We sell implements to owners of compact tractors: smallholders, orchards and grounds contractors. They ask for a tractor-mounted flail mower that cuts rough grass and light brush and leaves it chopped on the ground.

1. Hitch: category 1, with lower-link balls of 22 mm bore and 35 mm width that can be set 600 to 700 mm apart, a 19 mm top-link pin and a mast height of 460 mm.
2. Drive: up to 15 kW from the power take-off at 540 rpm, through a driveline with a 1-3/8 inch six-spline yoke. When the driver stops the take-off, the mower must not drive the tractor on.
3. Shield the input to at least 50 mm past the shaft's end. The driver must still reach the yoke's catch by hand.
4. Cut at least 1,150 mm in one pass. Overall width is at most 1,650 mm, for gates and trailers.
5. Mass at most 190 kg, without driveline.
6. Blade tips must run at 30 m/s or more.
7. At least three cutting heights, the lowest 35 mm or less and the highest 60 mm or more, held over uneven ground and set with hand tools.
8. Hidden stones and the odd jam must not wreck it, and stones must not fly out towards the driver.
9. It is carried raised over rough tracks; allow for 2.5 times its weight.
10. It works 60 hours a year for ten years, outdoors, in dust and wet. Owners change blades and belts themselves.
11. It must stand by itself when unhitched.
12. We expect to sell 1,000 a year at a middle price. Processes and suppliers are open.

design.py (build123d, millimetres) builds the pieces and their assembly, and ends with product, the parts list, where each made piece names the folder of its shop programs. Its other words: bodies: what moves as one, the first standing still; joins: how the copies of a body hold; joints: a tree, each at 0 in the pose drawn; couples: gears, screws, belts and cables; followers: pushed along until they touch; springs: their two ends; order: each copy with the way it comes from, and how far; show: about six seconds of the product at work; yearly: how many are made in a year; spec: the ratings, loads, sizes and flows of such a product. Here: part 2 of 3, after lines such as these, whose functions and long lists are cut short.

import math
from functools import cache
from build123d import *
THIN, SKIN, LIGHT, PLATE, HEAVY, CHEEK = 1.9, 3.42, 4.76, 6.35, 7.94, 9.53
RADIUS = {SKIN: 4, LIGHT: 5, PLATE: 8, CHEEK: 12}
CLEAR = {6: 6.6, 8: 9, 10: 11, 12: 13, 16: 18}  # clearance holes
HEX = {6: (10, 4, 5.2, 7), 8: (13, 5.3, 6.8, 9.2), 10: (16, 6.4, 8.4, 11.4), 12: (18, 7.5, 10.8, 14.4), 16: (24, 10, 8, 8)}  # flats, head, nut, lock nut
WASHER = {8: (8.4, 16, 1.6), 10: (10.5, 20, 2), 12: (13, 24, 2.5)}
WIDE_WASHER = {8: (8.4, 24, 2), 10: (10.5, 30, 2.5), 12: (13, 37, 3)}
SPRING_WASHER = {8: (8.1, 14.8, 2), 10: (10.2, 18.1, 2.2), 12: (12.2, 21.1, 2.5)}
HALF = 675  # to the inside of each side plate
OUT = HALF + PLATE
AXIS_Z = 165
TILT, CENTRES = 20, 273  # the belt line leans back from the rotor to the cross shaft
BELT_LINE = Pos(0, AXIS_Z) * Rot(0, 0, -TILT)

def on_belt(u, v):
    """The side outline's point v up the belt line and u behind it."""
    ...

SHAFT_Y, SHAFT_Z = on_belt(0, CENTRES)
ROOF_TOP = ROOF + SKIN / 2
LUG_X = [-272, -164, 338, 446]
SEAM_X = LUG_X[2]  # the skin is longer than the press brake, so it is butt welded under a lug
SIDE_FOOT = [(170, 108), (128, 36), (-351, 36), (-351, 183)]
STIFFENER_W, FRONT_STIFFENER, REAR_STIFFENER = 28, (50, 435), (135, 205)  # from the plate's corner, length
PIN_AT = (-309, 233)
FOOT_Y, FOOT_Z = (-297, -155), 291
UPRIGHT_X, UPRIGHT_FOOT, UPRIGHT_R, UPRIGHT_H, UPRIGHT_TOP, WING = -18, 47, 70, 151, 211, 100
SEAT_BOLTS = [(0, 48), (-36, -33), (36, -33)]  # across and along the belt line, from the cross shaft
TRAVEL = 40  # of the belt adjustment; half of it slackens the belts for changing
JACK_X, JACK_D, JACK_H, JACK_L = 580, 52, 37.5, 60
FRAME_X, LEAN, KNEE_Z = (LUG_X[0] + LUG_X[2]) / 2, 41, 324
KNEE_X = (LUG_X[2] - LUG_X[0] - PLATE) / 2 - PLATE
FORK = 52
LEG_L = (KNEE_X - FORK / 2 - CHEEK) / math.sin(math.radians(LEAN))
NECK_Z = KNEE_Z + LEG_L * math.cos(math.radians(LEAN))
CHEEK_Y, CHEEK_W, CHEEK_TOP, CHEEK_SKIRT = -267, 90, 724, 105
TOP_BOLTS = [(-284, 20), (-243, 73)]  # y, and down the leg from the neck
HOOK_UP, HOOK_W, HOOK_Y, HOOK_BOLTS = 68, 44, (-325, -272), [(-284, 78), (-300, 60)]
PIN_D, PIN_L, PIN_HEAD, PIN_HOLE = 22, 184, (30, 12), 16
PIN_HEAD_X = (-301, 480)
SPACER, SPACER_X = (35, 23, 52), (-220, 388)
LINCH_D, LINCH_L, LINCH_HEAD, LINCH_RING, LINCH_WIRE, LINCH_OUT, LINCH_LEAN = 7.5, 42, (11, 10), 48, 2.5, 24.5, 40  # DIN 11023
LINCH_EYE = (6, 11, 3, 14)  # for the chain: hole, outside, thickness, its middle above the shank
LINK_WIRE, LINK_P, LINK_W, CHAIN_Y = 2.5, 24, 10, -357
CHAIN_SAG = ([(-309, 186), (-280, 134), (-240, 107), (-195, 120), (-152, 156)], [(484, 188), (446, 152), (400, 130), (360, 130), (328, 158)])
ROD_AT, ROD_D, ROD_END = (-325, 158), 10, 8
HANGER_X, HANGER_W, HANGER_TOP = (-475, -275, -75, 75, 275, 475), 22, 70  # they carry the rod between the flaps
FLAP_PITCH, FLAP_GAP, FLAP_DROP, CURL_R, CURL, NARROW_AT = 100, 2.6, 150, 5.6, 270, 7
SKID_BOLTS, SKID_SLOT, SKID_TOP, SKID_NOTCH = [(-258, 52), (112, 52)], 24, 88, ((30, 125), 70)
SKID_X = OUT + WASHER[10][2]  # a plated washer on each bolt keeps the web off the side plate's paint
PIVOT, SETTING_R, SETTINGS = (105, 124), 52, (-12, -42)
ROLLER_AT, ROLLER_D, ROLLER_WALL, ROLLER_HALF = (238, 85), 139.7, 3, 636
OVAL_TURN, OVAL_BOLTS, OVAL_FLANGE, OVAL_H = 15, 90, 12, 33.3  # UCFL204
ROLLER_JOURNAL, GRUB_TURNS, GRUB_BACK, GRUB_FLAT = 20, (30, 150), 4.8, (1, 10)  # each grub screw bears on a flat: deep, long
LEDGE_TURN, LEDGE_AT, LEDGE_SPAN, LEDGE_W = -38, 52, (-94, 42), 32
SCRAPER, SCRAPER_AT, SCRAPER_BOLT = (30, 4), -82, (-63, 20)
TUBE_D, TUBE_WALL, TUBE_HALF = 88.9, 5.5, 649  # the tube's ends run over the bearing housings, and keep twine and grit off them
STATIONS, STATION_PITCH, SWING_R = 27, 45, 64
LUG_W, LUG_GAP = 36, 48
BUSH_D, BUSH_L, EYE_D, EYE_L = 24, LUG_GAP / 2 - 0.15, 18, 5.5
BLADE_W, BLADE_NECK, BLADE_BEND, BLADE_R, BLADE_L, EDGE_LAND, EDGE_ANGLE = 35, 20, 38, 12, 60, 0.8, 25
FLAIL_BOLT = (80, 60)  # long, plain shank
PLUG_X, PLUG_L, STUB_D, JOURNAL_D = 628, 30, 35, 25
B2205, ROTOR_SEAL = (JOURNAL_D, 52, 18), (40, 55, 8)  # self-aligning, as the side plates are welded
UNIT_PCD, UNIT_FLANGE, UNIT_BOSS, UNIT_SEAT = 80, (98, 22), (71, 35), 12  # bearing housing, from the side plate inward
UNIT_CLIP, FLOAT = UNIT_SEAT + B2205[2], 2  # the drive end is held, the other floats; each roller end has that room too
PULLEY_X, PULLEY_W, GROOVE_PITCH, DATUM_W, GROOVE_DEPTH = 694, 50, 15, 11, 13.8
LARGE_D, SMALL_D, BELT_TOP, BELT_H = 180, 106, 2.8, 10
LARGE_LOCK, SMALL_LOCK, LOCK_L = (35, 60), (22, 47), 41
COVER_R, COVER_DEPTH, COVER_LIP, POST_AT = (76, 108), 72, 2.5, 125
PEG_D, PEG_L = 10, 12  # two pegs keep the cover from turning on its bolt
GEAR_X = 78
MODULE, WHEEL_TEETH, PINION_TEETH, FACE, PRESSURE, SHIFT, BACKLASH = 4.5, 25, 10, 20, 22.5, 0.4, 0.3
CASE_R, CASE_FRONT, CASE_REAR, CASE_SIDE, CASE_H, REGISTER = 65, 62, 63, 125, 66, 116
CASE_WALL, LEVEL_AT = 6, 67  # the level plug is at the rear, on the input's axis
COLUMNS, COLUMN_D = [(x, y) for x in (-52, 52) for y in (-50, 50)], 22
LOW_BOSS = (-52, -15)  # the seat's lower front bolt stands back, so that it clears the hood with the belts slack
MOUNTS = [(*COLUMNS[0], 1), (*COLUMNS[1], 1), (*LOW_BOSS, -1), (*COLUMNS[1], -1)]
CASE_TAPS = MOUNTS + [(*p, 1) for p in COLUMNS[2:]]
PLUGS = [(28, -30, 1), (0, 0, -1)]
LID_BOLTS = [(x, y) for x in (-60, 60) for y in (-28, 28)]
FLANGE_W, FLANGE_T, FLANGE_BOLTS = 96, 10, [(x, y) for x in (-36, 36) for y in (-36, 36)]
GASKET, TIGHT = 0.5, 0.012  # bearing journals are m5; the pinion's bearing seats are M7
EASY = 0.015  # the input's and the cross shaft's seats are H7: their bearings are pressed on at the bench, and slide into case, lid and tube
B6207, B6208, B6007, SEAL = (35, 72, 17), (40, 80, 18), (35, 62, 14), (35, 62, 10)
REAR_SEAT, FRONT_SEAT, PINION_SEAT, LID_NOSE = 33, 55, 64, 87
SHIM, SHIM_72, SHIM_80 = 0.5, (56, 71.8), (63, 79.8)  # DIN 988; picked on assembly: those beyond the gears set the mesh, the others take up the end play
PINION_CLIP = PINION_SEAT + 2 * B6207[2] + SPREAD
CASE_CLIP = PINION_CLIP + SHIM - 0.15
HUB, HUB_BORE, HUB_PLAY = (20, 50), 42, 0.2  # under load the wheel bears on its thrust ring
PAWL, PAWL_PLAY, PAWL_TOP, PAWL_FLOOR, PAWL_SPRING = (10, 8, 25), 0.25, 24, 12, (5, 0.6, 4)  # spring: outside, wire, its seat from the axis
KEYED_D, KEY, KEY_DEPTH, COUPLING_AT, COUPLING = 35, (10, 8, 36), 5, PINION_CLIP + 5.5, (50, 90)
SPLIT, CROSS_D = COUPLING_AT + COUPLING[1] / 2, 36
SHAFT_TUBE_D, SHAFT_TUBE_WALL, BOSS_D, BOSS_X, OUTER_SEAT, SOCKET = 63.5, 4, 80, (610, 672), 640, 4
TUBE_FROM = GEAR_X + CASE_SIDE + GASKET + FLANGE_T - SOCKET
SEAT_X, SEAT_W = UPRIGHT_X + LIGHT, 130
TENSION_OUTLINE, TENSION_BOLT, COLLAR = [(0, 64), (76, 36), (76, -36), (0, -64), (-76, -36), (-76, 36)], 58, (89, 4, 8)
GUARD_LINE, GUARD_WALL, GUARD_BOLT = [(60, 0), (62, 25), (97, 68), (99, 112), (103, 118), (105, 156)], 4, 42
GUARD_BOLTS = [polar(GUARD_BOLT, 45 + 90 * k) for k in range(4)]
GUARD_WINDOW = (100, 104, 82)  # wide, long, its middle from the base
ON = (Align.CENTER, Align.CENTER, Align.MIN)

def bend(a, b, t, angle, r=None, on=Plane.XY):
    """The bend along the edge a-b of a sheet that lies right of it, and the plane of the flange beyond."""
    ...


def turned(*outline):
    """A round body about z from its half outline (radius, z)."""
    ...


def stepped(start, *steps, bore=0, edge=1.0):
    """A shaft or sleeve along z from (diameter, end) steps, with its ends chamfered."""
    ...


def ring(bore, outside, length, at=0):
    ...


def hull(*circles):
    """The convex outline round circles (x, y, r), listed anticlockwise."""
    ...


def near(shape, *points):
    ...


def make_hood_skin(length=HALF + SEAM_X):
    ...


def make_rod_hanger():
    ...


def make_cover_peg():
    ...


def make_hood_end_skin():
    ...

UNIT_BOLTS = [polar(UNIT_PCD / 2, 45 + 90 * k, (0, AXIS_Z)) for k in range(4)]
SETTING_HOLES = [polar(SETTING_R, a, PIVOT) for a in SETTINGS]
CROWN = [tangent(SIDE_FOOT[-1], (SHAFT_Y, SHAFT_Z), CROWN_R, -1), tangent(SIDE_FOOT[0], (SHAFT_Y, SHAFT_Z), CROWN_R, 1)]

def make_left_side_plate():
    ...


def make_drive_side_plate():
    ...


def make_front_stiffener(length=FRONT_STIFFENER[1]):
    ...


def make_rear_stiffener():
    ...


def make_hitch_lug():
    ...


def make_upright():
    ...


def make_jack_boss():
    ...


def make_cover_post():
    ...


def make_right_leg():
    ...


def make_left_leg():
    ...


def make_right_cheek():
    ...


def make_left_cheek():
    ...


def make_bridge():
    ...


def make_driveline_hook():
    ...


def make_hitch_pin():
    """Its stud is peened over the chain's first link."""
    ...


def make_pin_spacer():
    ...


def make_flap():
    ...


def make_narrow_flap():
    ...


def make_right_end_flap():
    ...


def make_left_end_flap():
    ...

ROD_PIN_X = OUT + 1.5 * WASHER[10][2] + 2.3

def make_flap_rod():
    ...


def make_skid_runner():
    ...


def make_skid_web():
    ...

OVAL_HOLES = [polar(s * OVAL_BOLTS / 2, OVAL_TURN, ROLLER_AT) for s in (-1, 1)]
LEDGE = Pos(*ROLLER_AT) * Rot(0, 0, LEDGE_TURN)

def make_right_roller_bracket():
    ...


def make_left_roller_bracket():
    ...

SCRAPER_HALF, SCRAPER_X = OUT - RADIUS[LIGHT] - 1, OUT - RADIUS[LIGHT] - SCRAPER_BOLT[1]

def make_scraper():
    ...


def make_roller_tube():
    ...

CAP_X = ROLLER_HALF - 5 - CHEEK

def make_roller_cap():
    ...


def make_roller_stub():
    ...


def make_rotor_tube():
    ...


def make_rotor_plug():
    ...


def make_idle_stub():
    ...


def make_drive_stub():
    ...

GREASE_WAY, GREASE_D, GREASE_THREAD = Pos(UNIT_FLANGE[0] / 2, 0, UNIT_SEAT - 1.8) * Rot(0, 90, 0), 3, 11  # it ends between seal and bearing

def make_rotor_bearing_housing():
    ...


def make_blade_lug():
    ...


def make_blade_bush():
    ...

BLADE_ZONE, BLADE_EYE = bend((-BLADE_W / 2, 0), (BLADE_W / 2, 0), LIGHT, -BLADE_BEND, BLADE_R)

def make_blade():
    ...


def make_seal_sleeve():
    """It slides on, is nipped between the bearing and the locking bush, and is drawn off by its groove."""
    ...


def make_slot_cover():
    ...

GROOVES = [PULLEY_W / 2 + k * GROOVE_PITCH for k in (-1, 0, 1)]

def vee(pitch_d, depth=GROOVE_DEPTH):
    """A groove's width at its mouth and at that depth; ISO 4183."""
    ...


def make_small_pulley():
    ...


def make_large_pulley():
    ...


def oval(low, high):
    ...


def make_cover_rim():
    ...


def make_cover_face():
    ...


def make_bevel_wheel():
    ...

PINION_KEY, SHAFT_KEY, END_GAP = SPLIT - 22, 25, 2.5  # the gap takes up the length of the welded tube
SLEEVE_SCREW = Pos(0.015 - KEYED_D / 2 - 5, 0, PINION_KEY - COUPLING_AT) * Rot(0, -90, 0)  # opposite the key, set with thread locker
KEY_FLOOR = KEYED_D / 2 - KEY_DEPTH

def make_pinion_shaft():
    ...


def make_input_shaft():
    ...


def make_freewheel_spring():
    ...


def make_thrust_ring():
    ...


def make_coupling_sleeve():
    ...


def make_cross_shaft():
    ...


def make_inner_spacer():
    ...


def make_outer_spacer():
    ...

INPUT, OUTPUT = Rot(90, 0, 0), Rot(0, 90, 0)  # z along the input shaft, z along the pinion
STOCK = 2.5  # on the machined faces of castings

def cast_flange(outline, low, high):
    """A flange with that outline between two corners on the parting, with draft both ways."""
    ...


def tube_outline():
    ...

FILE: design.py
def case_outside():
    """The casting, parted at z = 0."""
    front, side, ear = CASE_FRONT + STOCK + 1, CASE_SIDE + STOCK + 1, LID_BOLTS[-1][0] + 11
    with BuildPart() as body:
        add(INPUT * turned((0, -CASE_REAR), (44, 2 - CASE_REAR), (49, 7 - CASE_REAR), (49, -34), (CASE_R, -12), (CASE_R, CASE_FRONT - 4), (0, CASE_FRONT - 4)))
        add(INPUT * turned((0, -LEVEL_AT - STOCK - 0.5), (14, -LEVEL_AT - STOCK), (15, 4 - CASE_REAR), (0, 4 - CASE_REAR)))
        add(OUTPUT * turned((0, 30), (45, 30), (45, CASE_SIDE - 4), (0, CASE_SIDE - 4)))
        add(cast_flange(INPUT * lid_outline(), (-ear, -front), (ear, -35)))
        add(cast_flange(OUTPUT * tube_outline(), (CASE_SIDE - 16.5, -FLANGE_W / 2), (side, FLANGE_W / 2)))
        for x, y, way in [(x, y, s) for x, y in COLUMNS for s in (-1, 1)] + [(*LOW_BOSS, -1)] + PLUGS:
            d = 28 if (x, y, way) in PLUGS else COLUMN_D
            with Locations(Pos(x, y) * Rot(90 - 90 * way, 0, 0)):
                Cone(d / 2 + 1.5, d / 2, CASE_H + STOCK, align=ON)
    return body.part


def case_inside(stock=0.0):
    seat, bore, register = (B6208[1] + EASY) / 2 - stock, (B6207[1] - TIGHT) / 2 - stock, REGISTER / 2 - stock
    floor, shoulder, r = stock - REAR_SEAT - B6208[2] - SHIM, PINION_SEAT - SHIM + stock, CASE_R - CASE_WALL
    with BuildPart() as room:
        add(INPUT * turned((0, 7 - CASE_REAR), (32, 7 - CASE_REAR), (34 + 0.4 * stock, floor), (seat, floor), (seat, -31 - stock / 1.5), (43, -29), (r, -8), (r, 48), (register, 49 + stock), (register, CASE_FRONT + 25), (0, CASE_FRONT + 27)))
        add(OUTPUT * turned((0, 20), (30.5, 20), (30.5, shoulder), (bore, shoulder), (bore, CASE_SIDE + 25), (0, CASE_SIDE + 27)))
    return room.part


def tapped(d, depth):
    """A blind tapped hole down from z = 0, with its drill's run-on."""
    r, low = (d - {6: 1, 8: 1.2, 10: 1.5}[d]) / 2, -depth - 4
    return turned((0, 0), (0, low - 0.6 * r), (r, low), (r, -depth), (d / 2, -depth), (d / 2, 0))


CASE_THREAD, COLUMN_THREAD, LID_THREAD = 16, 19, 14


def make_gear_case():
    with BuildPart() as case:
        add(case_outside())
        with Locations((CASE_SIDE, -CASE_FRONT)):
            Box(200, CASE_FRONT + LEVEL_AT, 2 * CASE_H, align=(Align.MAX, Align.MIN, Align.CENTER), mode=Mode.INTERSECT)
        add([case_inside(), OUTPUT * ring(70, 75, 2.65, CASE_CLIP)], mode=Mode.SUBTRACT)  # DIN 472
        add([Pos(x, y, s * CASE_H) * Rot(90 - 90 * s, 0, 0) * tapped(10, COLUMN_THREAD) for x, y, s in CASE_TAPS], mode=Mode.SUBTRACT)
        add([INPUT * Pos(x, y, CASE_FRONT) * tapped(8, CASE_THREAD) for x, y in LID_BOLTS], mode=Mode.SUBTRACT)
        with Locations(*[OUTPUT * Pos(x, y, CASE_SIDE - 8) for x, y in FLANGE_BOLTS]):
            Cylinder(4, 18, mode=Mode.SUBTRACT)  # M8
        with Locations(*[Pos(x, y, s * CASE_H) for x, y, s in PLUGS], INPUT * Pos(0, 0, -LEVEL_AT)):
            Cylinder(8, 60, mode=Mode.SUBTRACT)  # M16 x 1.5
    return case.part


def lid_outline():
    (a, b), ear = LID_BOLTS[-1], 11
    return hull((a, -b, ear), (a, b, ear), (0, 0, CASE_R), (-a, b, ear), (-a, -b, ear), (0, 0, CASE_R))


LID_AT = CASE_FRONT + GASKET
SEAL_AT = FRONT_SEAT + B6207[2] + SHIM
LID_BORE = [(B6207[1] / 2 + 1, FRONT_SEAT), ((B6207[1] + EASY) / 2, FRONT_SEAT + 1), ((B6207[1] + EASY) / 2, SEAL_AT), (SEAL[1] / 2, SEAL_AT), (SEAL[1] / 2, SEAL_AT + 11), (20, SEAL_AT + 11), (20, LID_NOSE)]
NOSE_R = 54


def make_gear_lid():
    spigot = (REGISTER - 0.1) / 2
    with BuildPart() as lid:
        extrude(Pos(0, 0, LID_AT) * lid_outline(), amount=FLANGE_T, dir=(0, 0, 1))
        add(turned((0, FRONT_SEAT), (spigot - 1, FRONT_SEAT), (spigot, FRONT_SEAT + 1), (spigot, LID_AT + 1), (NOSE_R, LID_AT + 1), (NOSE_R, LID_NOSE - 1), (NOSE_R - 1, LID_NOSE), (0, LID_NOSE)))
        add(turned((0, FRONT_SEAT), *LID_BORE, (0, LID_NOSE)), mode=Mode.SUBTRACT)
        with Locations(*[(x, y, LID_NOSE) for x, y in LID_BOLTS]):
            Hole(CLEAR[8] / 2)
        add([Pos(*p, LID_NOSE) * tapped(8, LID_THREAD) for p in GUARD_BOLTS], mode=Mode.SUBTRACT)
    return lid.part


def gasket(outline, bore, bolts):
    with BuildPart() as sheet:
        with BuildSketch():
            add(outline)
            Circle(bore / 2 + 0.3, mode=Mode.SUBTRACT)
            with Locations(*bolts):
                Circle(CLEAR[8] / 2, mode=Mode.SUBTRACT)
        extrude(amount=GASKET)
    return sheet.part


def make_lid_gasket():
    return gasket(lid_outline(), REGISTER, LID_BOLTS)


def make_tube_gasket():
    return gasket(tube_outline(), B6207[1], FLANGE_BOLTS)


TUBE_BORE, SPIGOT_L = SHAFT_TUBE_D - 2 * SHAFT_TUBE_WALL, 5


def make_tube_flange():
    spigot, socket = (B6207[1] - 0.12) / 2, SHAFT_TUBE_D / 2 + 0.15
    with BuildPart() as flange:
        with BuildSketch():
            add(tube_outline())
            with Locations(*FLANGE_BOLTS):
                Circle(CLEAR[8] / 2, mode=Mode.SUBTRACT)
        extrude(amount=FLANGE_T)
        add(turned((0, -SPIGOT_L), (spigot - 1, -SPIGOT_L), (spigot, 1 - SPIGOT_L), (spigot, 0), (0, 0)))
        add(turned((0, -SPIGOT_L), (TUBE_BORE / 2, -SPIGOT_L), (TUBE_BORE / 2, FLANGE_T - SOCKET), (socket, FLANGE_T - SOCKET), (socket, FLANGE_T), (0, FLANGE_T)), mode=Mode.SUBTRACT)
    return flange.part


def make_shaft_tube():
    return ring(TUBE_BORE, SHAFT_TUBE_D, BOSS_X[0] + SOCKET - TUBE_FROM)


SEAL_LEAD = math.tan(math.radians(60))  # the depth of a lead-in 1 wide, at 30 degrees


def plain_boss():
    r, socket, seat, end = BOSS_D / 2, SHAFT_TUBE_D / 2 + 0.15, OUTER_SEAT - BOSS_X[0], BOSS_X[1] - BOSS_X[0]
    return turned((socket, 0), (r - 3, 0), (r, 3), (r, end - 1), (r - 1, end), (B6007[1] / 2 + 1, end), ((B6007[1] + EASY) / 2, end - SEAL_LEAD), ((B6007[1] + EASY) / 2, seat), (TUBE_BORE / 2, seat), (TUBE_BORE / 2, SOCKET), (socket, SOCKET))


BOSS_CLIP = OUTER_SEAT + B6007[2] - BOSS_X[0]


def make_tube_boss():
    """Its seat is bored after welding, with the tube standing on its flange, so that it is in line with the pinion."""
    with BuildPart() as boss:
        add(plain_boss())
        add(ring(60, 65, 2.15, BOSS_CLIP), mode=Mode.SUBTRACT)  # DIN 472
    return boss.part


def make_tension_plate():
    with BuildPart() as plate:
        with BuildSketch() as flat:
            Polygon(*TENSION_OUTLINE[::-1], align=None)
            fillet(near(flat, *TENSION_OUTLINE[::3]), 50)
            fillet(near(flat, *TENSION_OUTLINE[1:3], *TENSION_OUTLINE[4:]), 15)
            Circle(BOSS_D / 2 + 0.3, mode=Mode.SUBTRACT)
            with Locations((-TENSION_BOLT, 4), (TENSION_BOLT, 4)):  # set high, as the bolts' square necks stand in them
                SlotCenterToCenter(TRAVEL, CLEAR[12], rotation=90, mode=Mode.SUBTRACT)
        extrude(amount=HEAVY)
    return plate.part


def make_tension_collar():
    return ring(COLLAR[0] - 2 * COLLAR[1], COLLAR[0], COLLAR[2])


SEAT_HOLES = [(y - SHAFT_Y, z - SHAFT_Z) for y, z in (on_belt(u, CENTRES + v) for u, v in SEAT_BOLTS)]


def make_gearbox_seat():
    w, h = SEAT_W / 2, CASE_H - RADIUS[PLATE]
    reach, ear = GEAR_X + COLUMNS[0][0] - SEAT_X - PLATE - RADIUS[PLATE], w - COLUMNS[1][1]
    short = LOW_BOSS[1] - ear  # the lower flange is the narrower one
    with BuildPart() as seat:
        with BuildSketch():
            Polygon((short, -h), (w, -h), (w, h), (-w, h), (-w, -h / 2), align=None)
        extrude(amount=PLATE)
        for a, b in (((-w, h), (w, h)), ((w, -h), (short, -h))):
            zone, flange = bend(a, b, PLATE, 90)
            add(zone)
            half = math.dist(a, b) / 2
            with BuildSketch(flange):
                Rectangle(2 * half, reach, align=(Align.CENTER, Align.MIN))
                with Locations((ear - half, reach), (half - ear, reach)):
                    Circle(ear)
                    Circle(CLEAR[10] / 2, mode=Mode.SUBTRACT)
            extrude(amount=PLATE)
        with Locations(*SEAT_HOLES):
            Cylinder(CLEAR[12] / 2, PLATE, align=ON, mode=Mode.SUBTRACT)
    return seat.part


def guard_body(wall=0):
    """The guard's outside, or with its wall the room in it."""
    depth = GUARD_LINE[-1][1]
    with BuildPart() as body:
        with BuildSketch(Plane.XZ) as half:
            Polygon((0, wall), (GUARD_LINE[0][0] - wall, wall), *[(r - wall, z + wall / 3 * (z < depth)) for r, z in GUARD_LINE[1:]], (0, depth), align=None)
            fillet([v for v in half.vertices() if v.X > 1 and v.Y < depth - 1], 6 - wall)
        revolve(axis=Axis.Z)
    return body.part


def guard_window():
    with BuildPart() as window:
        with BuildSketch(Plane.XZ.offset(30)):
            with Locations((0, GUARD_WINDOW[2])):
                RectangleRounded(*GUARD_WINDOW[:2], 28)
        extrude(amount=120, taper=-2)
    return window.part


def make_input_guard():
    with BuildPart() as guard:
        add(guard_body())
        add([guard_body(GUARD_WALL), guard_window()], mode=Mode.SUBTRACT)
        with BuildSketch():
            Circle(28)
            with Locations(*GUARD_BOLTS):
                Circle(CLEAR[8] / 2)
        extrude(amount=GUARD_WALL, mode=Mode.SUBTRACT)
    return guard.part


# ---- Bought parts

def hexagon(flats, height):
    r, cut = flats / math.sqrt(3), 0.06 * flats
    with BuildPart() as body:
        with BuildSketch():
            RegularPolygon(r, 6)
        extrude(amount=height)
        add(turned((0, 0), (flats / 2 - 0.01, 0), (r + 0.1, cut), (r + 0.1, height - cut), (flats / 2 - 0.01, height), (0, height)), mode=Mode.INTERSECT)
    return body.part


@cache
def bolt(d, length):
    return hexagon(*HEX[d][:2]) + turned((0, -length), (d / 2 - 0.6, -length), (d / 2, 0.6 - length), (d / 2, 0), (0, 0))


def nut(d):
    return hexagon(HEX[d][0], HEX[d][2]) - Cylinder(d / 2, 40)


@cache
def lock_nut(d):
    flats, _, low, high = HEX[d]
    return nut(d) + turned((d / 2, low), (0.47 * flats, low), (0.4 * flats, high), (d / 2, high))


WELD_NUT = (19, 10)  # DIN 929 M12


def weld_nut():
    return hexagon(*WELD_NUT) - Cylinder(6, 40)


def carriage_bolt():  # DIN 603 M12 x 40
    with BuildPart() as screw:
        with Locations((0, 0, -14)):
            Sphere(20.5)
        split(bisect_by=Plane.XY)
        Box(12, 12, 8, align=(Align.CENTER, Align.CENTER, Align.MAX))
        Cylinder(6, 40, align=(Align.CENTER, Align.CENTER, Align.MAX))
    return screw.part


def bearing_rings(bore, outside, width):
    race = bore + 0.32 * (outside - bore)
    outer = stepped(0, (outside, width), bore=race + 0.1) - [ring(race, outside - 0.3 * (outside - bore), 1, z) for z in (0, width - 1)]
    return outer, stepped(0, (race, width), bore=bore)


def deep_groove_rings(bore, outside, width):
    (outer, inner), row = bearing_rings(bore, outside, width), outside - 0.4 * (outside - bore)
    return outer - ring(bore, row + 0.1, width / 2 + 0.1, width / 4 - 0.05), inner + ring(bore + 2, row, width / 2, width / 4)


def lip_seal(bore, outside, width):
    r, big = bore / 2, outside / 2
    return turned((r + 1.5, 0), (big - 0.8, 0), (big, 0.8), (big, width), (big - 2, width), (big - 2, 2.5), (r + 3, 2.5), (r + 3, width - 1), (r + 1.5, width - 1), (r, 0.72 * width), (r, 0.62 * width))


def circlip(bore, outside, thickness):
    return ring(bore, outside, thickness) - Pos(0, -outside / 2) * Box(8, outside, 3 * thickness)

def parallel_key(width, height, length):
    with BuildPart() as key:
        with BuildSketch(Plane((0, 0, 0), (0, 0, 1), (1, 0, 0))):
            SlotOverall(length, width)
        extrude(amount=height)
        chamfer(key.edges().group_by(Axis.X)[0] + key.edges().group_by(Axis.X)[-1], 0.5)
    return key.part


def grub_places(bore, end):
    return [Pos(0, 0, end - GRUB_BACK) * Rot(0, 0, turn) * Pos(bore / 2 + 5, 0) * Rot(0, 90, 0) for turn in GRUB_TURNS]


def insert_ring(bore, outside, start, end):
    return stepped(start, (outside, end), bore=bore, edge=0.8) - [p * Cylinder(3, 14) for p in grub_places(bore, end)]


def grub_screw():
    return turned((0, 0), (0, -5), (2, -5), (3, -4), (3, 0)) - extrude(RegularPolygon(1.73, 6), -2)


def oval_unit():
    """UCFL204 housing with its insert's outer ring."""
    with BuildPart() as housing:
        extrude(hull((OVAL_BOLTS / 2, 0, 11.5), (0, 0, 30), (-OVAL_BOLTS / 2, 0, 11.5), (0, 0, 30)), amount=OVAL_FLANGE, dir=(0, 0, 1))
        Cylinder(28, 25.5, align=ON)
        with Locations(Pos(0, 0, 19) * Rot(-90, 0, 0)):
            Cylinder(3.2, 38, align=ON)  # its grease nipple
        add(turned((0, 0), (24, 0), (24, 6.5), (14.15, 6.5), (14.15, 23.5), (22, 23.5), (22, 25.5), (0, 25.5)), mode=Mode.SUBTRACT)
        with Locations((-OVAL_BOLTS / 2, 0), (OVAL_BOLTS / 2, 0)):
            Cylinder(6, 30, mode=Mode.SUBTRACT)
    return housing.part


def locking_bush(bore, outside):
    with BuildPart() as bush:
        add(stepped(0, (outside, LOCK_L), bore=bore, edge=0.5))
        with Locations((0, 0, LOCK_L)):
            with PolarLocations((bore + outside) / 4, 6):
                Cylinder(5, 6, align=ON)
    return bush.part

def v_belt():
    run = oval(SMALL_D / 2, LARGE_D / 2).wire()
    w, low = (width / 2 for width in vee(LARGE_D, BELT_H))
    start, way = run.position_at(0), run.tangent_at(0)
    outward = way.cross(Vector(0, 0, 1))
    outward *= math.copysign(1, outward.dot(start - Vector(0, CENTRES / 2)))
    with BuildPart() as belt:
        with BuildSketch(Plane(start, outward, way)):
            Polygon((BELT_TOP, -w), (BELT_TOP, w), (BELT_TOP - BELT_H, low), (BELT_TOP - BELT_H, -low), align=None)
        sweep(path=run)
    return belt.part


def grease_nipple():
    return hexagon(7, 3) + turned((0, -5.5), (3, -5.5), (3, 3), (2.45, 4.4), (2.45, 5.8), (3.25, 6.8), (3.25, 7.9), (1.6, 10.5), (0, 10.5))


def screw_plug(cap):
    return hexagon(19, 6) + turned((0, -9), (8, -9), (8, 0), (5, 0), (5, 6), (8, 6), (8, 6 + cap), (0, 6 + cap))


def linch_pin():
    r, (head, tall), (hole, outside, thick, up) = LINCH_D / 2, LINCH_HEAD, LINCH_EYE
    with BuildPart() as pin:
        add(turned((0, -LINCH_L), (r / 2, -LINCH_L), (r, 6 - LINCH_L), (r, 0), (head / 2, 0), (head / 2, tall - 2), (head / 2 - 2, tall), (0, tall)))
        add(Pos(0, 0, up) * Rot(90, 0, 0) * ring(hole, outside, thick, -thick / 2))
        with Locations((0, 0, tall / 2)):
            Cylinder(LINCH_WIRE / 2 + 0.15, 20, rotation=(0, 90, 0), mode=Mode.SUBTRACT)
    return pin.part


RING_R, RING_OUT = (LINCH_RING - LINCH_WIRE) / 2, (LINCH_HEAD[0] + LINCH_WIRE) / 2
RING_DOWN = math.sqrt(RING_R**2 - RING_OUT**2)
RING_SHUT = Pos(0, 0, LINCH_HEAD[1] / 2) * Rot(math.degrees(math.asin((LINCH_D + LINCH_WIRE + 0.1) / 2 / (RING_DOWN + RING_R))), 0, 0)


def linch_ring():
    with BuildPart() as loop:
        with BuildLine(Plane.XZ) as path:
            Line((0.5, 0), (RING_OUT, 0))
            ThreePointArc((RING_OUT, 0), (0, -RING_DOWN - RING_R), (-RING_OUT, 0))
            Line((-RING_OUT, 0), (-0.5, 0))
            fillet([v for v in path.vertices() if abs(v.X) > 1], 1.5 * LINCH_WIRE)
        with BuildSketch(Plane((0.5, 0, 0), z_dir=(1, 0, 0))):
            Circle(LINCH_WIRE / 2)
        sweep(path=path.wires()[0])
    return RING_SHUT * loop.part


def chain(k):
    """The tether of hitch pin k as it hangs: its first link lies round the stud on the pin's head, its last hangs in the linch pin's eye."""
    r = (LINK_W - LINK_WIRE) / 2
    path = hull(*[(s * ((LINK_P + LINK_WIRE) / 2 - r), 0, r) for s in SIDES]).wire()
    with BuildPart() as link:
        with BuildSketch(Plane(path @ 0, z_dir=path % 0)):
            Circle(LINK_WIRE / 2)
        sweep(path=path)
    down = direction(LINCHES[k])
    face = (PINS[k] * Pos(0, 0, -PIN_HEAD[1] - LINK_WIRE / 2)).position - down * 1.75  # the first link's end is centred on the stud
    eye = (LINCHES[k] * Pos(0, 0, LINCH_EYE[3])).position + down * 14.5  # the last link's middle
    start, end = face + down * 22.5, eye + down * (LINK_P - 1) / 2
    line = Edge.make_spline([start, *[Vector(x, CHAIN_Y, z) for x, z in CHAIN_SAG[k]], end])
    count = math.ceil(line.length / (LINK_P - 1) / 2) * 2 + 1
    joints = [face, *[line.position_at(i / count) for i in range(count + 1)], 2 * eye - end]
    normal, links = direction(PINS[k]), []
    for a, b in zip(joints, joints[1:]):
        along = (b - a).normalized()
        normal = Plane(LINCHES[k]).x_dir if b is joints[-1] else (normal - along * normal.dot(along)).normalized()
        links.append(Plane((a + b) / 2, along, normal).location * link.part.solid())
        normal = along.cross(normal)
    return Part(links)


# ---- Places

def across(x, y=0, z=0, way=1):
    """A place whose z runs across the mower; for way = 1 its x and y are the side outline's."""
    return Plane((x, y, z), (0, 1, 0), (way, 0, 0)).location


def direction(place):
    return Plane(place).z_dir


def lifted(places, height):
    return [p * Pos(0, 0, height) for p in places]


def behind(places, depth):
    return [p * Pos(0, 0, -depth) * FLIP for p in places]


def on_edge(a, b, start, x_way):
    """A stiffener's place along the drive side plate's edge from a to b."""
    along = Vector(0, b[0] - a[0], b[1] - a[1]).normalized()
    return Plane(Vector(HALF, *a) + along * start, along * x_way, (along * x_way).cross(Vector(-1, 0, 0))).location


SIDES, FLIP = (-1, 1), Rot(180, 0, 0)
LEGS = [Plane((FRAME_X + s * KNEE_X, 0, KNEE_Z), (0, s, 0), (s * math.cos(math.radians(LEAN)), 0, math.sin(math.radians(LEAN)))).location for s in SIDES]
CHEEKS = [Plane((FRAME_X + s * FORK / 2, 0, NECK_Z), (0, s, 0), (s, 0, 0)).location for s in SIDES]
FEET = [across(x + s * PLATE / 2, y, FOOT_Z, s) for s, x in zip(SIDES, LUG_X[::2]) for y in FOOT_Y]
NECKS = [leg * Pos(s * y, LEG_L - down, PLATE) for s, leg in zip(SIDES, LEGS) for y, down in TOP_BOLTS]
HOOK_SEATS = [LEGS[1] * Pos(*p, PLATE + LIGHT) for p in HOOK_BOLTS]
LINCH_WAY = Vector(0, -math.sin(math.radians(LINCH_LEAN)), -math.cos(math.radians(LINCH_LEAN)))
PINS = [Plane((x, *PIN_AT), LINCH_WAY.cross(Vector(-s, 0, 0)), (-s, 0, 0)).location for s, x in zip(SIDES, PIN_HEAD_X)]
LINCHES = [p * Pos(0, LINCH_OUT, PIN_L - PIN_HOLE) * Rot(-90, 0, 0) * Rot(0, 0, 180) for p in PINS]
FLAP_EDGES = [-HALF + FLAP_PITCH * (k - 0.5 * (k > NARROW_AT)) for k in range(15)]
HANGS = [Pos((a + b) / 2, ROD_AT[0] - CURL_R, ROD_AT[1]) * Rot(90, 0, 0) for a, b in zip(FLAP_EDGES, FLAP_EDGES[1:])]
ROD_WASHERS = [across(x - WASHER[10][2] / 2, *ROD_AT) for x in FLAP_EDGES[1:-1] if x not in HANGER_X]
ROD = across(WASHER[10][2] / 2, *ROD_AT)
ROD_ENDS = [across(-OUT, *ROD_AT, -1), across(OUT, *ROD_AT), across(OUT + WASHER[10][2], *ROD_AT)]  # the drive end takes one to three washers, to suit the welded hood's width
SKID_SEATS = [across(s * HALF, *p, -s) for s in SIDES for p in SKID_BOLTS]
SKID_NUTS = behind(SKID_SEATS, SKID_X + LIGHT - HALF)
BRACKET_SEATS = [across(s * HALF, *p, -s) for s in SIDES for p in (PIVOT, SETTING_HOLES[0])]
ROLLER_ENDS = [across(s * CAP_X, *ROLLER_AT, s) for s in SIDES]
OVALS = [across(s * OUT, *ROLLER_AT, -s) * Rot(0, 0, 180 + OVAL_TURN if s < 0 else -OVAL_TURN) for s in SIDES]  # their grease nipples face away from the scraper
OVAL_SEATS = [across(s * (OUT + LIGHT), *p, s) for s in SIDES for p in OVAL_HOLES]
LEDGE_SEATS = [across(s * SCRAPER_X) * LEDGE * Pos(SCRAPER_BOLT[0], LEDGE_AT + RADIUS[LIGHT] + LIGHT) * Rot(-90, 0, 0) for s in SIDES]
ROTOR = across(0, 0, AXIS_Z)
ROTOR_ENDS = [across(s * PLUG_X, 0, AXIS_Z, s) for s in SIDES]
# Each three stations lie 120 degrees apart and each next three 40 further round, so forces and couples balance.
STAGGER = [120 * (k % 3) + 40 * (k // 3) for k in range(STATIONS)]
FLAILS = [ROTOR * Rot(0, 0, turn) * Pos(SWING_R, 0, (k - STATIONS // 2) * STATION_PITCH) for k, turn in enumerate(STAGGER)]
HALVES = [p * turn for p in FLAILS for turn in (Rot(0, 0, 0), FLIP)]
# At rest each blade hangs plumb or lies on the tube; rotation throws it out.
SWING = 180 - math.degrees(math.asin((TUBE_D + BLADE_W) / 2 / SWING_R))
DROOP = [max(-SWING, min(SWING, (90 - turn) % 360 - 180)) for turn in STAGGER for _ in SIDES]
ON_BUSH = Pos(0, 0, (EYE_L + LIGHT) / 2) * Rot(0, 0, 90) * Rot(0, 180, 0) * Pos(0, -BLADE_NECK) * BLADE_EYE.location.inverse()
FLAIL_SEATS = lifted([*FLAILS[:-1], FLAILS[-1] * FLIP], LUG_GAP / 2 + HEAVY)  # the last bolt is turned round, so that it clears the side plate when drawn
UNITS = [across(s * HALF, 0, AXIS_Z, -s) for s in SIDES]
UNIT_SEATS = [across(s * OUT, *p, s) for s in SIDES for p in UNIT_BOLTS] + [across(OUT, 0, AXIS_Z - UNIT_PCD / 2)]
NIPPLES = [across(-OUT, 0, AXIS_Z, -1), UNITS[1] * GREASE_WAY]  # the idle end is greased through the side plate, and its housing's own way is plugged
ROTOR_BEARINGS = [UNITS[0] * Pos(0, 0, UNIT_SEAT + FLOAT), UNITS[1] * Pos(0, 0, UNIT_SEAT)]
GRUBS = lifted([p * g for p in OVALS for g in grub_places(ROLLER_JOURNAL, OVAL_H)], -GRUB_FLAT[0])
GEARBOX = Pos(GEAR_X, SHAFT_Y, SHAFT_Z)
FORWARD, SHAFT = GEARBOX * INPUT, across(0, SHAFT_Y, SHAFT_Z)
PINION = SHAFT * Pos(0, 0, GEAR_X) * Rot(0, 0, 180 / PINION_TEETH)
SLEEVE = PINION * Pos(0, 0, COUPLING_AT)
PAWLS = [FORWARD * Rot(0, 0, 120 * k) * Pos(0, 0, sum(HUB) / 2) for k in range(3)]
LID_SEATS = [FORWARD * Pos(*p, LID_AT + FLANGE_T) for p in LID_BOLTS]
TUBE_SEATS = [SHAFT * Pos(*p, TUBE_FROM + SOCKET) for p in FLANGE_BOLTS]
COLUMN_SEATS = [GEARBOX * Pos(x, y, s * (CASE_H + PLATE)) * Rot(90 - 90 * s, 0, 0) for x, y, s in MOUNTS]
PLUG_SEATS = [GEARBOX * Pos(x, y, s * CASE_H) * Rot(90 - 90 * s, 0, 0) for x, y, s in PLUGS]
UPRIGHT_SEATS = [across(UPRIGHT_X, SHAFT_Y + y, SHAFT_Z + z, -1) for y, z in SEAT_HOLES]
GUARD_SEATS = [FORWARD * Pos(*p, LID_NOSE + GUARD_WALL) for p in GUARD_BOLTS]
TENSION = across(HALF - HEAVY) * BELT_LINE * Pos(0, CENTRES)
TENSION_SEATS = [TENSION * Pos(s * TENSION_BOLT, 0, HEAVY + PLATE) for s in SIDES]
JACK = across(JACK_X) * BELT_LINE * Pos(0, ROOF_TOP) * Rot(-90, 0, 0)
COVER = across(OUT) * BELT_LINE
COVER_SEAT = COVER * Pos(0, POST_AT, COVER_DEPTH + THIN)
SEAT_6207, SEAT_NU207 = [FORWARD * Pos(0, 0, FRONT_SEAT), PINION * Pos(0, 0, PINION_CLIP - B6207[2])], PINION * Pos(0, 0, PINION_SEAT)
SEAT_6208, SEAT_6007 = FORWARD * Pos(0, 0, -REAR_SEAT - B6208[2]), SHAFT * Pos(0, 0, OUTER_SEAT)


def copies(piece, places):
    return [place * piece for place in places]


if __name__ == "__main__":
    r2205, nu207 = bearing_rings(*B2205), bearing_rings(*B6207)
    r6207, r6208, r6007 = (deep_groove_rings(*sizes) for sizes in (B6207, B6208, B6007))
    assembly = Compound(children=[
        across(-HALF) * make_hood_skin(),  # Hood skin-1
        across(SEAM_X) * make_hood_end_skin(),  # Hood end skin-1
        across(-OUT) * make_left_side_plate(),  # Left side plate-1
        across(HALF) * make_drive_side_plate(),  # Drive side plate-1
        on_edge(SIDE_FOOT[-1], CROWN[0], sum(FRONT_STIFFENER), -1) * make_front_stiffener(),  # Front stiffener-1
        on_edge(SIDE_FOOT[0], CROWN[1], REAR_STIFFENER[0], 1) * make_rear_stiffener(),  # Rear stiffener-1
        *copies(make_hitch_lug(), [across(x - PLATE / 2) for x in LUG_X]),  # Hitch lug
        across(UPRIGHT_X) * BELT_LINE * Pos(0, ROOF_TOP) * make_upright(),  # Upright-1
        JACK * make_jack_boss(),  # Jack boss-1
        COVER * Pos(0, POST_AT) * make_cover_post(),  # Cover post-1
        *copies(make_cover_peg(), [COVER * Pos(s * (COVER_R[1] - THIN - 1 - PEG_D / 2), CENTRES) for s in SIDES]),  # Cover peg
        *copies(make_rod_hanger(), [across(x - THIN / 2, *ROD_AT) for x in HANGER_X]),  # Rod hanger
        LEGS[0] * make_left_leg(),  # Left leg-1
        LEGS[1] * make_right_leg(),  # Right leg-1
        CHEEKS[0] * make_left_cheek(),  # Left cheek-1
        CHEEKS[1] * make_right_cheek(),  # Right cheek-1
        Pos(FRAME_X, CHEEK_Y, NECK_Z + 4) * make_bridge(),  # Bridge-1
        *copies(bolt(12, 30), FEET),  # Foot bolt
        *copies(lock_nut(12), behind(FEET, 2 * PLATE)),  # Foot nut
        *copies(bolt(12, 35), NECKS),  # Top bolt
        *copies(lock_nut(12), behind(NECKS, PLATE + CHEEK)),  # Top nut
        LEGS[1] * Pos(0, 0, PLATE) * make_driveline_hook(),  # Driveline hook-1
        *copies(bolt(6, 20), HOOK_SEATS),  # Hook bolt
        *copies(lock_nut(6), behind(HOOK_SEATS, PLATE + LIGHT)),  # Hook nut
        *copies(make_hitch_pin(), PINS),  # Hitch pin
        *copies(make_pin_spacer(), [across(x, *PIN_AT) for x in SPACER_X]),  # Pin spacer
        *copies(linch_pin(), LINCHES),  # Linch pin
        *copies(linch_ring(), LINCHES),  # Linch pin ring
        chain(0),  # Left chain-1
        chain(1),  # Right chain-1
        HANGS[0] * make_left_end_flap(),  # Left end flap-1
        HANGS[-1] * make_right_end_flap(),  # Right end flap-1
        *copies(make_flap(), HANGS[1:NARROW_AT] + HANGS[NARROW_AT + 1:-1]),  # Flap
        HANGS[NARROW_AT] * make_narrow_flap(),  # Narrow flap-1
        ROD * make_flap_rod(),  # Flap rod-1
        *copies(ring(*WASHER[10]), ROD_WASHERS + ROD_ENDS),  # Rod washer
        *copies(ring(2.4, 4, 20, -10), [Pos(ROD.position + (s * ROD_PIN_X, 0, 0)) for s in SIDES]),  # Spring pin
        *copies(make_skid_runner(), [Pos(s * (SKID_X + LIGHT / 2), 0, 0) for s in SIDES]),  # Skid runner
        *copies(make_skid_web(), [across(-SKID_X - LIGHT), across(SKID_X)]),  # Skid web
        *copies(bolt(10, 30), SKID_SEATS),  # Skid bolt
        *copies(ring(*WASHER[10]), SKID_NUTS + behind(SKID_SEATS, PLATE)),  # Skid washer
        *copies(lock_nut(10), lifted(SKID_NUTS, WASHER[10][2])),  # Skid nut
        across(-OUT) * make_left_roller_bracket(),  # Left roller bracket-1
        across(OUT) * make_right_roller_bracket(),  # Right roller bracket-1
        *copies(bolt(8, 25), BRACKET_SEATS),  # Bracket bolt
        *copies(ring(*WASHER[8]), behind(BRACKET_SEATS, PLATE + LIGHT)),  # Bracket washer
        *copies(lock_nut(8), behind(BRACKET_SEATS, PLATE + LIGHT + WASHER[8][2])),  # Bracket nut
        across(0, *ROLLER_AT) * make_roller_tube(),  # Roller tube-1

        *copies(make_roller_cap(), ROLLER_ENDS),  # Roller cap
        *copies(make_roller_stub(), behind(OVALS, CAP_X - OUT)),  # Roller stub
        *copies(oval_unit(), OVALS),  # Roller bearing housing
        *copies(insert_ring(ROLLER_JOURNAL, 28.2, 2.3, OVAL_H), OVALS),  # Roller bearing inner ring
        *copies(bolt(10, 30), OVAL_SEATS),  # Roller bearing bolt
        *copies(lock_nut(10), behind(OVAL_SEATS, LIGHT + OVAL_FLANGE)),  # Roller bearing nut
        across(0) * LEDGE * Pos(SCRAPER_AT, LEDGE_AT + RADIUS[LIGHT]) * FLIP * make_scraper(),  # Scraper-1
        *copies(bolt(10, 25), LEDGE_SEATS),  # Scraper bolt
        *copies(lock_nut(10), behind(LEDGE_SEATS, LIGHT + SCRAPER[1])),  # Scraper nut
        ROTOR * make_rotor_tube(),  # Rotor tube-1
        *copies(make_rotor_plug(), ROTOR_ENDS),  # Rotor plug
        ROTOR_ENDS[0] * make_idle_stub(),  # Idle stub-1
        ROTOR_ENDS[1] * make_drive_stub(),  # Drive stub-1
        *copies(make_blade_lug(), lifted(HALVES, LUG_GAP / 2)),  # Blade lug
        *copies(make_blade_bush(), HALVES),  # Blade bush
        *copies(make_blade(), [p * Rot(0, 0, (-1) ** k * DROOP[k]) * ON_BUSH for k, p in enumerate(HALVES)]),  # Blade
        *copies(bolt(12, FLAIL_BOLT[0]), FLAIL_SEATS),  # Blade bolt
        *copies(lock_nut(12), behind(FLAIL_SEATS, LUG_GAP + 2 * HEAVY)),  # Blade nut
        *copies(make_rotor_bearing_housing(), UNITS),  # Rotor bearing housing
        *copies(r2205[0], ROTOR_BEARINGS),  # Bearing 2205 outer ring
        *copies(r2205[1], ROTOR_BEARINGS),  # Bearing 2205 inner ring

        UNITS[1] * Pos(0, 0, UNIT_CLIP + 0.15) * circlip(45, 55, 2),  # Housing circlip-1
        *copies(grub_screw(), [*GRUBS, SLEEVE * SLEEVE_SCREW]),  # Grub screw
        UNITS[0] * GREASE_WAY * bolt(6, 8),  # Blanking screw-1
        UNITS[1] * Pos(0, 0, 0.3) * lip_seal(*ROTOR_SEAL),  # Rotor seal-1
        across(HALF - UNIT_SEAT, 0, AXIS_Z) * make_seal_sleeve(),  # Seal sleeve-1
        across(HALF) * make_slot_cover(),  # Slot cover-1
        *copies(ring(*SPRING_WASHER[8]), UNIT_SEATS),  # Rotor bearing washer
        *copies(bolt(8, 25), lifted(UNIT_SEATS, SPRING_WASHER[8][2])),  # Rotor bearing bolt
        *copies(grease_nipple(), NIPPLES),  # Grease nipple
        GEARBOX * make_gear_case(),  # Gear case-1
        FORWARD * make_gear_lid(),  # Gear lid-1
        FORWARD * Pos(0, 0, CASE_FRONT) * make_lid_gasket(),  # Lid gasket-1
        FORWARD * make_input_shaft(),  # Input shaft-1
        FORWARD * make_bevel_wheel(),  # Bevel wheel-1
        *copies(parallel_key(*PAWL), [p * Pos(PAWL_TOP - PAWL[1], 0) for p in PAWLS]),  # Freewheel key
        *copies(make_freewheel_spring(), [p * Pos(PAWL_SPRING[2], 0) * Rot(0, 90, 0) for p in PAWLS]),  # Freewheel spring
        FORWARD * make_thrust_ring(),  # Thrust ring-1
        PINION * make_pinion_shaft(),  # Pinion shaft-1
        *copies(r6207[0], SEAT_6207),  # Bearing 6207 outer ring
        *copies(r6207[1], SEAT_6207),  # Bearing 6207 inner ring
        SEAT_NU207 * nu207[0],  # Bearing NU207 outer ring-1
        SEAT_NU207 * nu207[1],  # Bearing NU207 inner ring-1
        SEAT_NU207 * Pos(0, 0, B6207[2]) * make_inner_spacer(),  # Inner spacer-1
        SEAT_NU207 * Pos(0, 0, B6207[2]) * make_outer_spacer(),  # Outer spacer-1
        SEAT_6208 * r6208[0],  # Bearing 6208 outer ring-1
        SEAT_6208 * r6208[1],  # Bearing 6208 inner ring-1
        SEAT_6007 * r6007[0],  # Bearing 6007 outer ring-1
        SEAT_6007 * r6007[1],  # Bearing 6007 inner ring-1
        PINION * Pos(0, 0, PINION_CLIP) * circlip(33, 41, 1.5),  # Pinion circlip-1
        PINION * Pos(0, 0, PINION_CLIP + SHIM) * circlip(63, 75, 2.5),  # Case circlip-1
        *copies(ring(*SHIM_72, SHIM), [*lifted(SEAT_6207, B6207[2]), SEAT_NU207 * FLIP]),  # Gear shim
        SEAT_6208 * FLIP * ring(*SHIM_80, SHIM),  # Rear shim-1
        SEAT_6007 * Pos(0, 0, B6007[2] + 0.15) * circlip(54, 65, 2),  # Boss circlip-1
        *copies(lip_seal(*SEAL), [FORWARD * Pos(0, 0, SEAL_AT + 11) * FLIP, SHAFT * Pos(0, 0, BOSS_X[1] - 2) * FLIP]),  # Oil seal
        *copies(parallel_key(*KEY), [PINION * Pos(KEY_FLOOR, 0, z) for z in (PINION_KEY, SPLIT + SHAFT_KEY)]),  # Coupling key
        SLEEVE * make_coupling_sleeve(),  # Coupling sleeve-1
        PINION * Pos(0, 0, SPLIT) * make_cross_shaft(),  # Cross shaft-1
        SHAFT * Pos(0, 0, GEAR_X + CASE_SIDE) * make_tube_gasket(),  # Tube gasket-1
        SHAFT * Pos(0, 0, GEAR_X + CASE_SIDE + GASKET) * make_tube_flange(),  # Tube flange-1
        SHAFT * Pos(0, 0, TUBE_FROM) * make_shaft_tube(),  # Shaft tube-1
        SHAFT * Pos(0, 0, BOSS_X[0]) * make_tube_boss(),  # Tube boss-1
        *copies(ring(*SPRING_WASHER[8]), LID_SEATS + TUBE_SEATS),  # Gearbox washer
        *copies(bolt(8, 25), lifted(LID_SEATS + TUBE_SEATS, SPRING_WASHER[8][2])),  # Gearbox bolt
        PLUG_SEATS[0] * screw_plug(8),  # Breather-1
        PLUG_SEATS[1] * screw_plug(0.5),  # Drain plug-1
        FORWARD * Pos(0, 0, -LEVEL_AT) * FLIP * screw_plug(0.5),  # Level plug-1
        SHAFT * Pos(0, 0, SEAT_X) * make_gearbox_seat(),  # Gearbox seat-1
        *copies(weld_nut(), behind(UPRIGHT_SEATS, LIGHT + PLATE)),  # Weld nut
        *copies(ring(*SPRING_WASHER[10]), COLUMN_SEATS),  # Seat washer
        *copies(bolt(10, 25), lifted(COLUMN_SEATS, SPRING_WASHER[10][2])),  # Seat bolt
        *copies(ring(*WIDE_WASHER[12]), UPRIGHT_SEATS),  # Upright washer
        *copies(ring(*SPRING_WASHER[12]), lifted(UPRIGHT_SEATS, WIDE_WASHER[12][2])),  # Upright spring washer
        *copies(bolt(12, 30), lifted(UPRIGHT_SEATS, WIDE_WASHER[12][2] + SPRING_WASHER[12][2])),  # Upright bolt
        TENSION * make_tension_plate(),  # Tension plate-1
        TENSION * FLIP * make_tension_collar(),  # Tension collar-1
        *copies(carriage_bolt(), TENSION_SEATS),  # Carriage bolt
        *copies(ring(*WASHER[12]), behind(TENSION_SEATS, PLATE + HEAVY)),  # Tension washer
        *copies(lock_nut(12), behind(TENSION_SEATS, PLATE + HEAVY + WASHER[12][2])),  # Tension nut
        JACK * Pos(0, 0, CENTRES - ROOF_TOP - SHAFT_TUBE_D / 2 - HEX[16][1]) * bolt(16, JACK_L),  # Jack bolt-1
        JACK * Pos(0, 0, JACK_H) * nut(16),  # Jack nut-1
        FORWARD * Pos(0, 0, LID_NOSE) * make_input_guard(),  # Input guard-1
        *copies(ring(*WIDE_WASHER[8]), GUARD_SEATS),  # Guard washer
        *copies(ring(*SPRING_WASHER[8]), lifted(GUARD_SEATS, WIDE_WASHER[8][2])),  # Guard spring washer
        *copies(bolt(8, 20), lifted(GUARD_SEATS, WIDE_WASHER[8][2] + SPRING_WASHER[8][2])),  # Guard bolt
        SHAFT * Pos(0, 0, PULLEY_X) * make_large_pulley(),  # Large pulley-1
        ROTOR * Pos(0, 0, PULLEY_X) * make_small_pulley(),  # Small pulley-1
        SHAFT * Pos(0, 0, PULLEY_X) * locking_bush(*LARGE_LOCK),  # Large locking bush-1
        ROTOR * Pos(0, 0, PULLEY_X) * locking_bush(*SMALL_LOCK),  # Small locking bush-1
        *copies(v_belt(), [across(PULLEY_X + z) * BELT_LINE for z in GROOVES]),  # V-belt
        COVER * make_cover_rim(),  # Cover rim-1
        COVER * Pos(0, 0, COVER_DEPTH) * make_cover_face(),  # Cover face-1
        COVER_SEAT * ring(*WIDE_WASHER[10]),  # Cover washer-1
        COVER_SEAT * ring(*SPRING_WASHER[10], WIDE_WASHER[10][2]),  # Cover spring washer-1
        COVER_SEAT * Pos(0, 0, WIDE_WASHER[10][2] + SPRING_WASHER[10][2]) * bolt(10, 25),  # Cover bolt-1
    ])

# ---- Product
GREY, BLACK, ZINC, BRIGHT = "#77797b paint", "black paint", "zinc steel", "bright steel"
S235, S355, GEAR_STEEL, IRON = "mild steel S235", "structural steel S355", "case-hardening steel 16MnCr5", "cast iron"
MADE = {
    (S235, GREY): "Hood skin, Hood end skin, Left side plate, Drive side plate, Front stiffener, Rear stiffener, Hitch lug, Upright, Jack boss, Cover post, Cover peg, Rod hanger, Slot cover, Tube flange, Shaft tube, Tube boss",
    (S235, BLACK): "Left cheek, Right cheek, Bridge, Skid runner, Skid web, Left roller bracket, Right roller bracket, Roller tube, Roller cap, Scraper, Rotor tube, Rotor plug, Rotor bearing housing, Blade lug, Gearbox seat, Tension plate, Tension collar",
    (S235, ZINC): "Driveline hook, Pin spacer, Flap rod",
    (S355, GREY): "Left leg, Right leg",
    (S355, BLACK): "Roller stub",
    ("steel C45", BLACK): "Idle stub, Drive stub",
    (S355, ZINC): "Hitch pin",
    ("steel DC01", BLACK): "Cover rim, Cover face",
    ("galvanised steel DX51D", ZINC): "Flap, Narrow flap, Left end flap, Right end flap",
    ("alloy steel 42CrMo4", BLACK): "Blade",
    (GEAR_STEEL, BRIGHT): "Input shaft, Bevel wheel, Pinion shaft",
    ("steel C45", BRIGHT): "Thrust ring, Coupling sleeve, Seal sleeve, Cross shaft",
    (S355, BRIGHT): "Inner spacer, Outer spacer",
    ("steel C45", ZINC): "Blade bush",
    (IRON, BLACK): "Gear case, Gear lid, Large pulley, Small pulley",
    ("spring steel", BRIGHT): "Freewheel spring",
    ("card", "grey card"): "Lid gasket, Tube gasket",
    ("HDPE", "black plastic"): "Input guard",
}
STANDARD = {
    "ISO4017 M6x8": "Blanking screw", "ISO4017 M6x20": "Hook bolt", "ISO4017 M8x20": "Guard bolt", "ISO4017 M8x25": "Bracket bolt, Rotor bearing bolt, Gearbox bolt",
    "ISO4017 M10x25": "Scraper bolt, Seat bolt, Cover bolt", "ISO4017 M10x30": "Skid bolt, Roller bearing bolt",
    "ISO4017 M12x30": "Foot bolt, Upright bolt", "ISO4017 M12x35": "Top bolt", f"ISO4017 M16x{JACK_L}": "Jack bolt",
    "ISO7040 M6": "Hook nut", "ISO7040 M8": "Bracket nut", "ISO7040 M10": "Skid nut, Roller bearing nut, Scraper nut",
    "ISO7040 M12": "Foot nut, Top nut, Tension nut", "ISO4035 M16": "Jack nut", "ISO4026 M6x5": "Grub screw",
    "ISO7089 M8": "Bracket washer", "ISO7089 M10": "Rod washer, Skid washer", "ISO7089 M12": "Tension washer",
}


def thread(d, pitch, start, end, male=True, at=(0, 0)):
    return {"male": male, "d": d, "pitch": pitch, "from": [*at, start], "to": [*at, end]}


def grub_threads(bore, end):
    return [{"male": False, "d": 6, "pitch": 1, "from": p.position, "to": (p * Pos(0, 0, -5)).position} for p in grub_places(bore, end)]


def sold(names, name, material="mild steel", finish=ZINC, **more):
    return {n: {"bought": name, "material": material, "finish": finish, **more} for n in names.split(", ")}


def bearing(size, sizes, kind="ball bearing {}"):
    return sold(f"Bearing {size} outer ring, Bearing {size} inner ring", "{}, {} x {} x {}".format(kind.format(size), *sizes), "bearing steel 100Cr6", BRIGHT)


OVAL_UNIT = "two-bolt flange bearing UCFL204, 20 mm bore, insert sealed on both sides"
PIECES = {
    **{n: {"folder": n.lower().replace(" ", "_"), "material": material, "finish": finish} for (material, finish), names in MADE.items() for n in names.split(", ")},
    **{n: {"bought": size, "finish": ZINC} for size, names in STANDARD.items() for n in names.split(", ")},
    **sold("Rotor bearing washer, Gearbox washer, Guard spring washer", "spring lock washer M8, DIN 127 B", "spring steel"),
    **sold("Seat washer, Cover spring washer", "spring lock washer M10, DIN 127 B", "spring steel"),
    **sold("Upright spring washer", "spring lock washer M12, DIN 127 B", "spring steel"),
    **sold("Guard washer", "large washer ISO7093 M8, 24 x 2"),
    **sold("Cover washer", "large washer ISO7093 M10, 30 x 2.5"),
    **sold("Upright washer", "large washer ISO7093 M12, 37 x 3"),
    **sold("Weld nut", "hexagon weld nut M12, DIN 929, unplated", finish=BLACK, threads=[thread(12, 1.75, 0, WELD_NUT[1], False)]),
    **sold("Carriage bolt", "carriage bolt M12 x 40, DIN 603, class 8.8, zinc plated", threads=[thread(12, 1.75, -40, -10)]),
    **sold("Blade bolt", "hexagon flail bolt M12 x {}, class 10.9, plain shank {}, zinc flake".format(*FLAIL_BOLT), "alloy steel 42CrMo4", threads=[thread(12, 1.75, -FLAIL_BOLT[0], -FLAIL_BOLT[1])]),
    **sold("Blade nut", "nylon-insert lock nut M12, ISO 7040, class 10", threads=[thread(12, 1.75, 0, HEX[12][3], False)]),
    **sold("Gear shim", "shim ring 56 x 72 x 0.5, steel, DIN 988", finish=BRIGHT),
    **sold("Rear shim", "shim ring 63 x 80 x 0.5, steel, DIN 988", finish=BRIGHT),
    **sold("Spring pin", "slotted spring pin ISO 8752 4 x 20, heavy duty", "spring steel"),
    **sold("Linch pin", "linch pin 7.5 x 42 with spring clip"),
    **sold("Linch pin ring", "linch pin 7.5 x 42 with spring clip", "spring steel", flexible=True),  # the ring swings in the pin's head and snaps over by its own spring
    **sold("Left chain, Right chain", "link chain DIN5685-C 2.5 x 24"),
    **sold("Grease nipple", "straight M6 grease nipple", threads=[thread(6, 1, -5.5, 0)]),
    **sold("Breather", "breather plug M16 x 1.5 with sealing ring", threads=[thread(16, 1.5, -9, 0)]),
    **sold("Drain plug, Level plug", "screw plug M16 x 1.5 with sealing ring", threads=[thread(16, 1.5, -9, 0)]),
    **sold("Roller bearing housing", OVAL_UNIT, IRON, BLACK),
    **sold("Roller bearing inner ring", OVAL_UNIT, "bearing steel 100Cr6", BRIGHT, threads=grub_threads(ROLLER_JOURNAL, OVAL_H)),
    **bearing(6207, B6207, "ball bearing {} C3"), **bearing(6208, B6208), **bearing(6007, B6007, "ball bearing {}-2RS C3"),  # the 6007 is greased for life, as little oil gets down the tube
    **bearing("NU207", B6207, "cylindrical roller bearing {} E"),
    **bearing(2205, B2205, "self-aligning ball bearing {}-2RS"),  # the seal that faces the grease is taken out
    **sold("Housing circlip", "bore circlip DIN 472 52 x 2", "spring steel", "blackened steel"),
    **sold("Pinion circlip", "shaft circlip DIN 471 35 x 1.5", "spring steel", "blackened steel"),
    **sold("Case circlip", "bore circlip DIN 472 72 x 2.5", "spring steel", "blackened steel"),
    **sold("Boss circlip", "bore circlip DIN 472 62 x 2", "spring steel", "blackened steel"),
    **sold("Oil seal", "rotary shaft seal 35 x 62 x 10, type A, NBR", "rubber NBR", "black rubber"),
    **sold("Rotor seal", "rotary shaft seal 40 x 55 x 8, type A, NBR", "rubber NBR", "black rubber"),
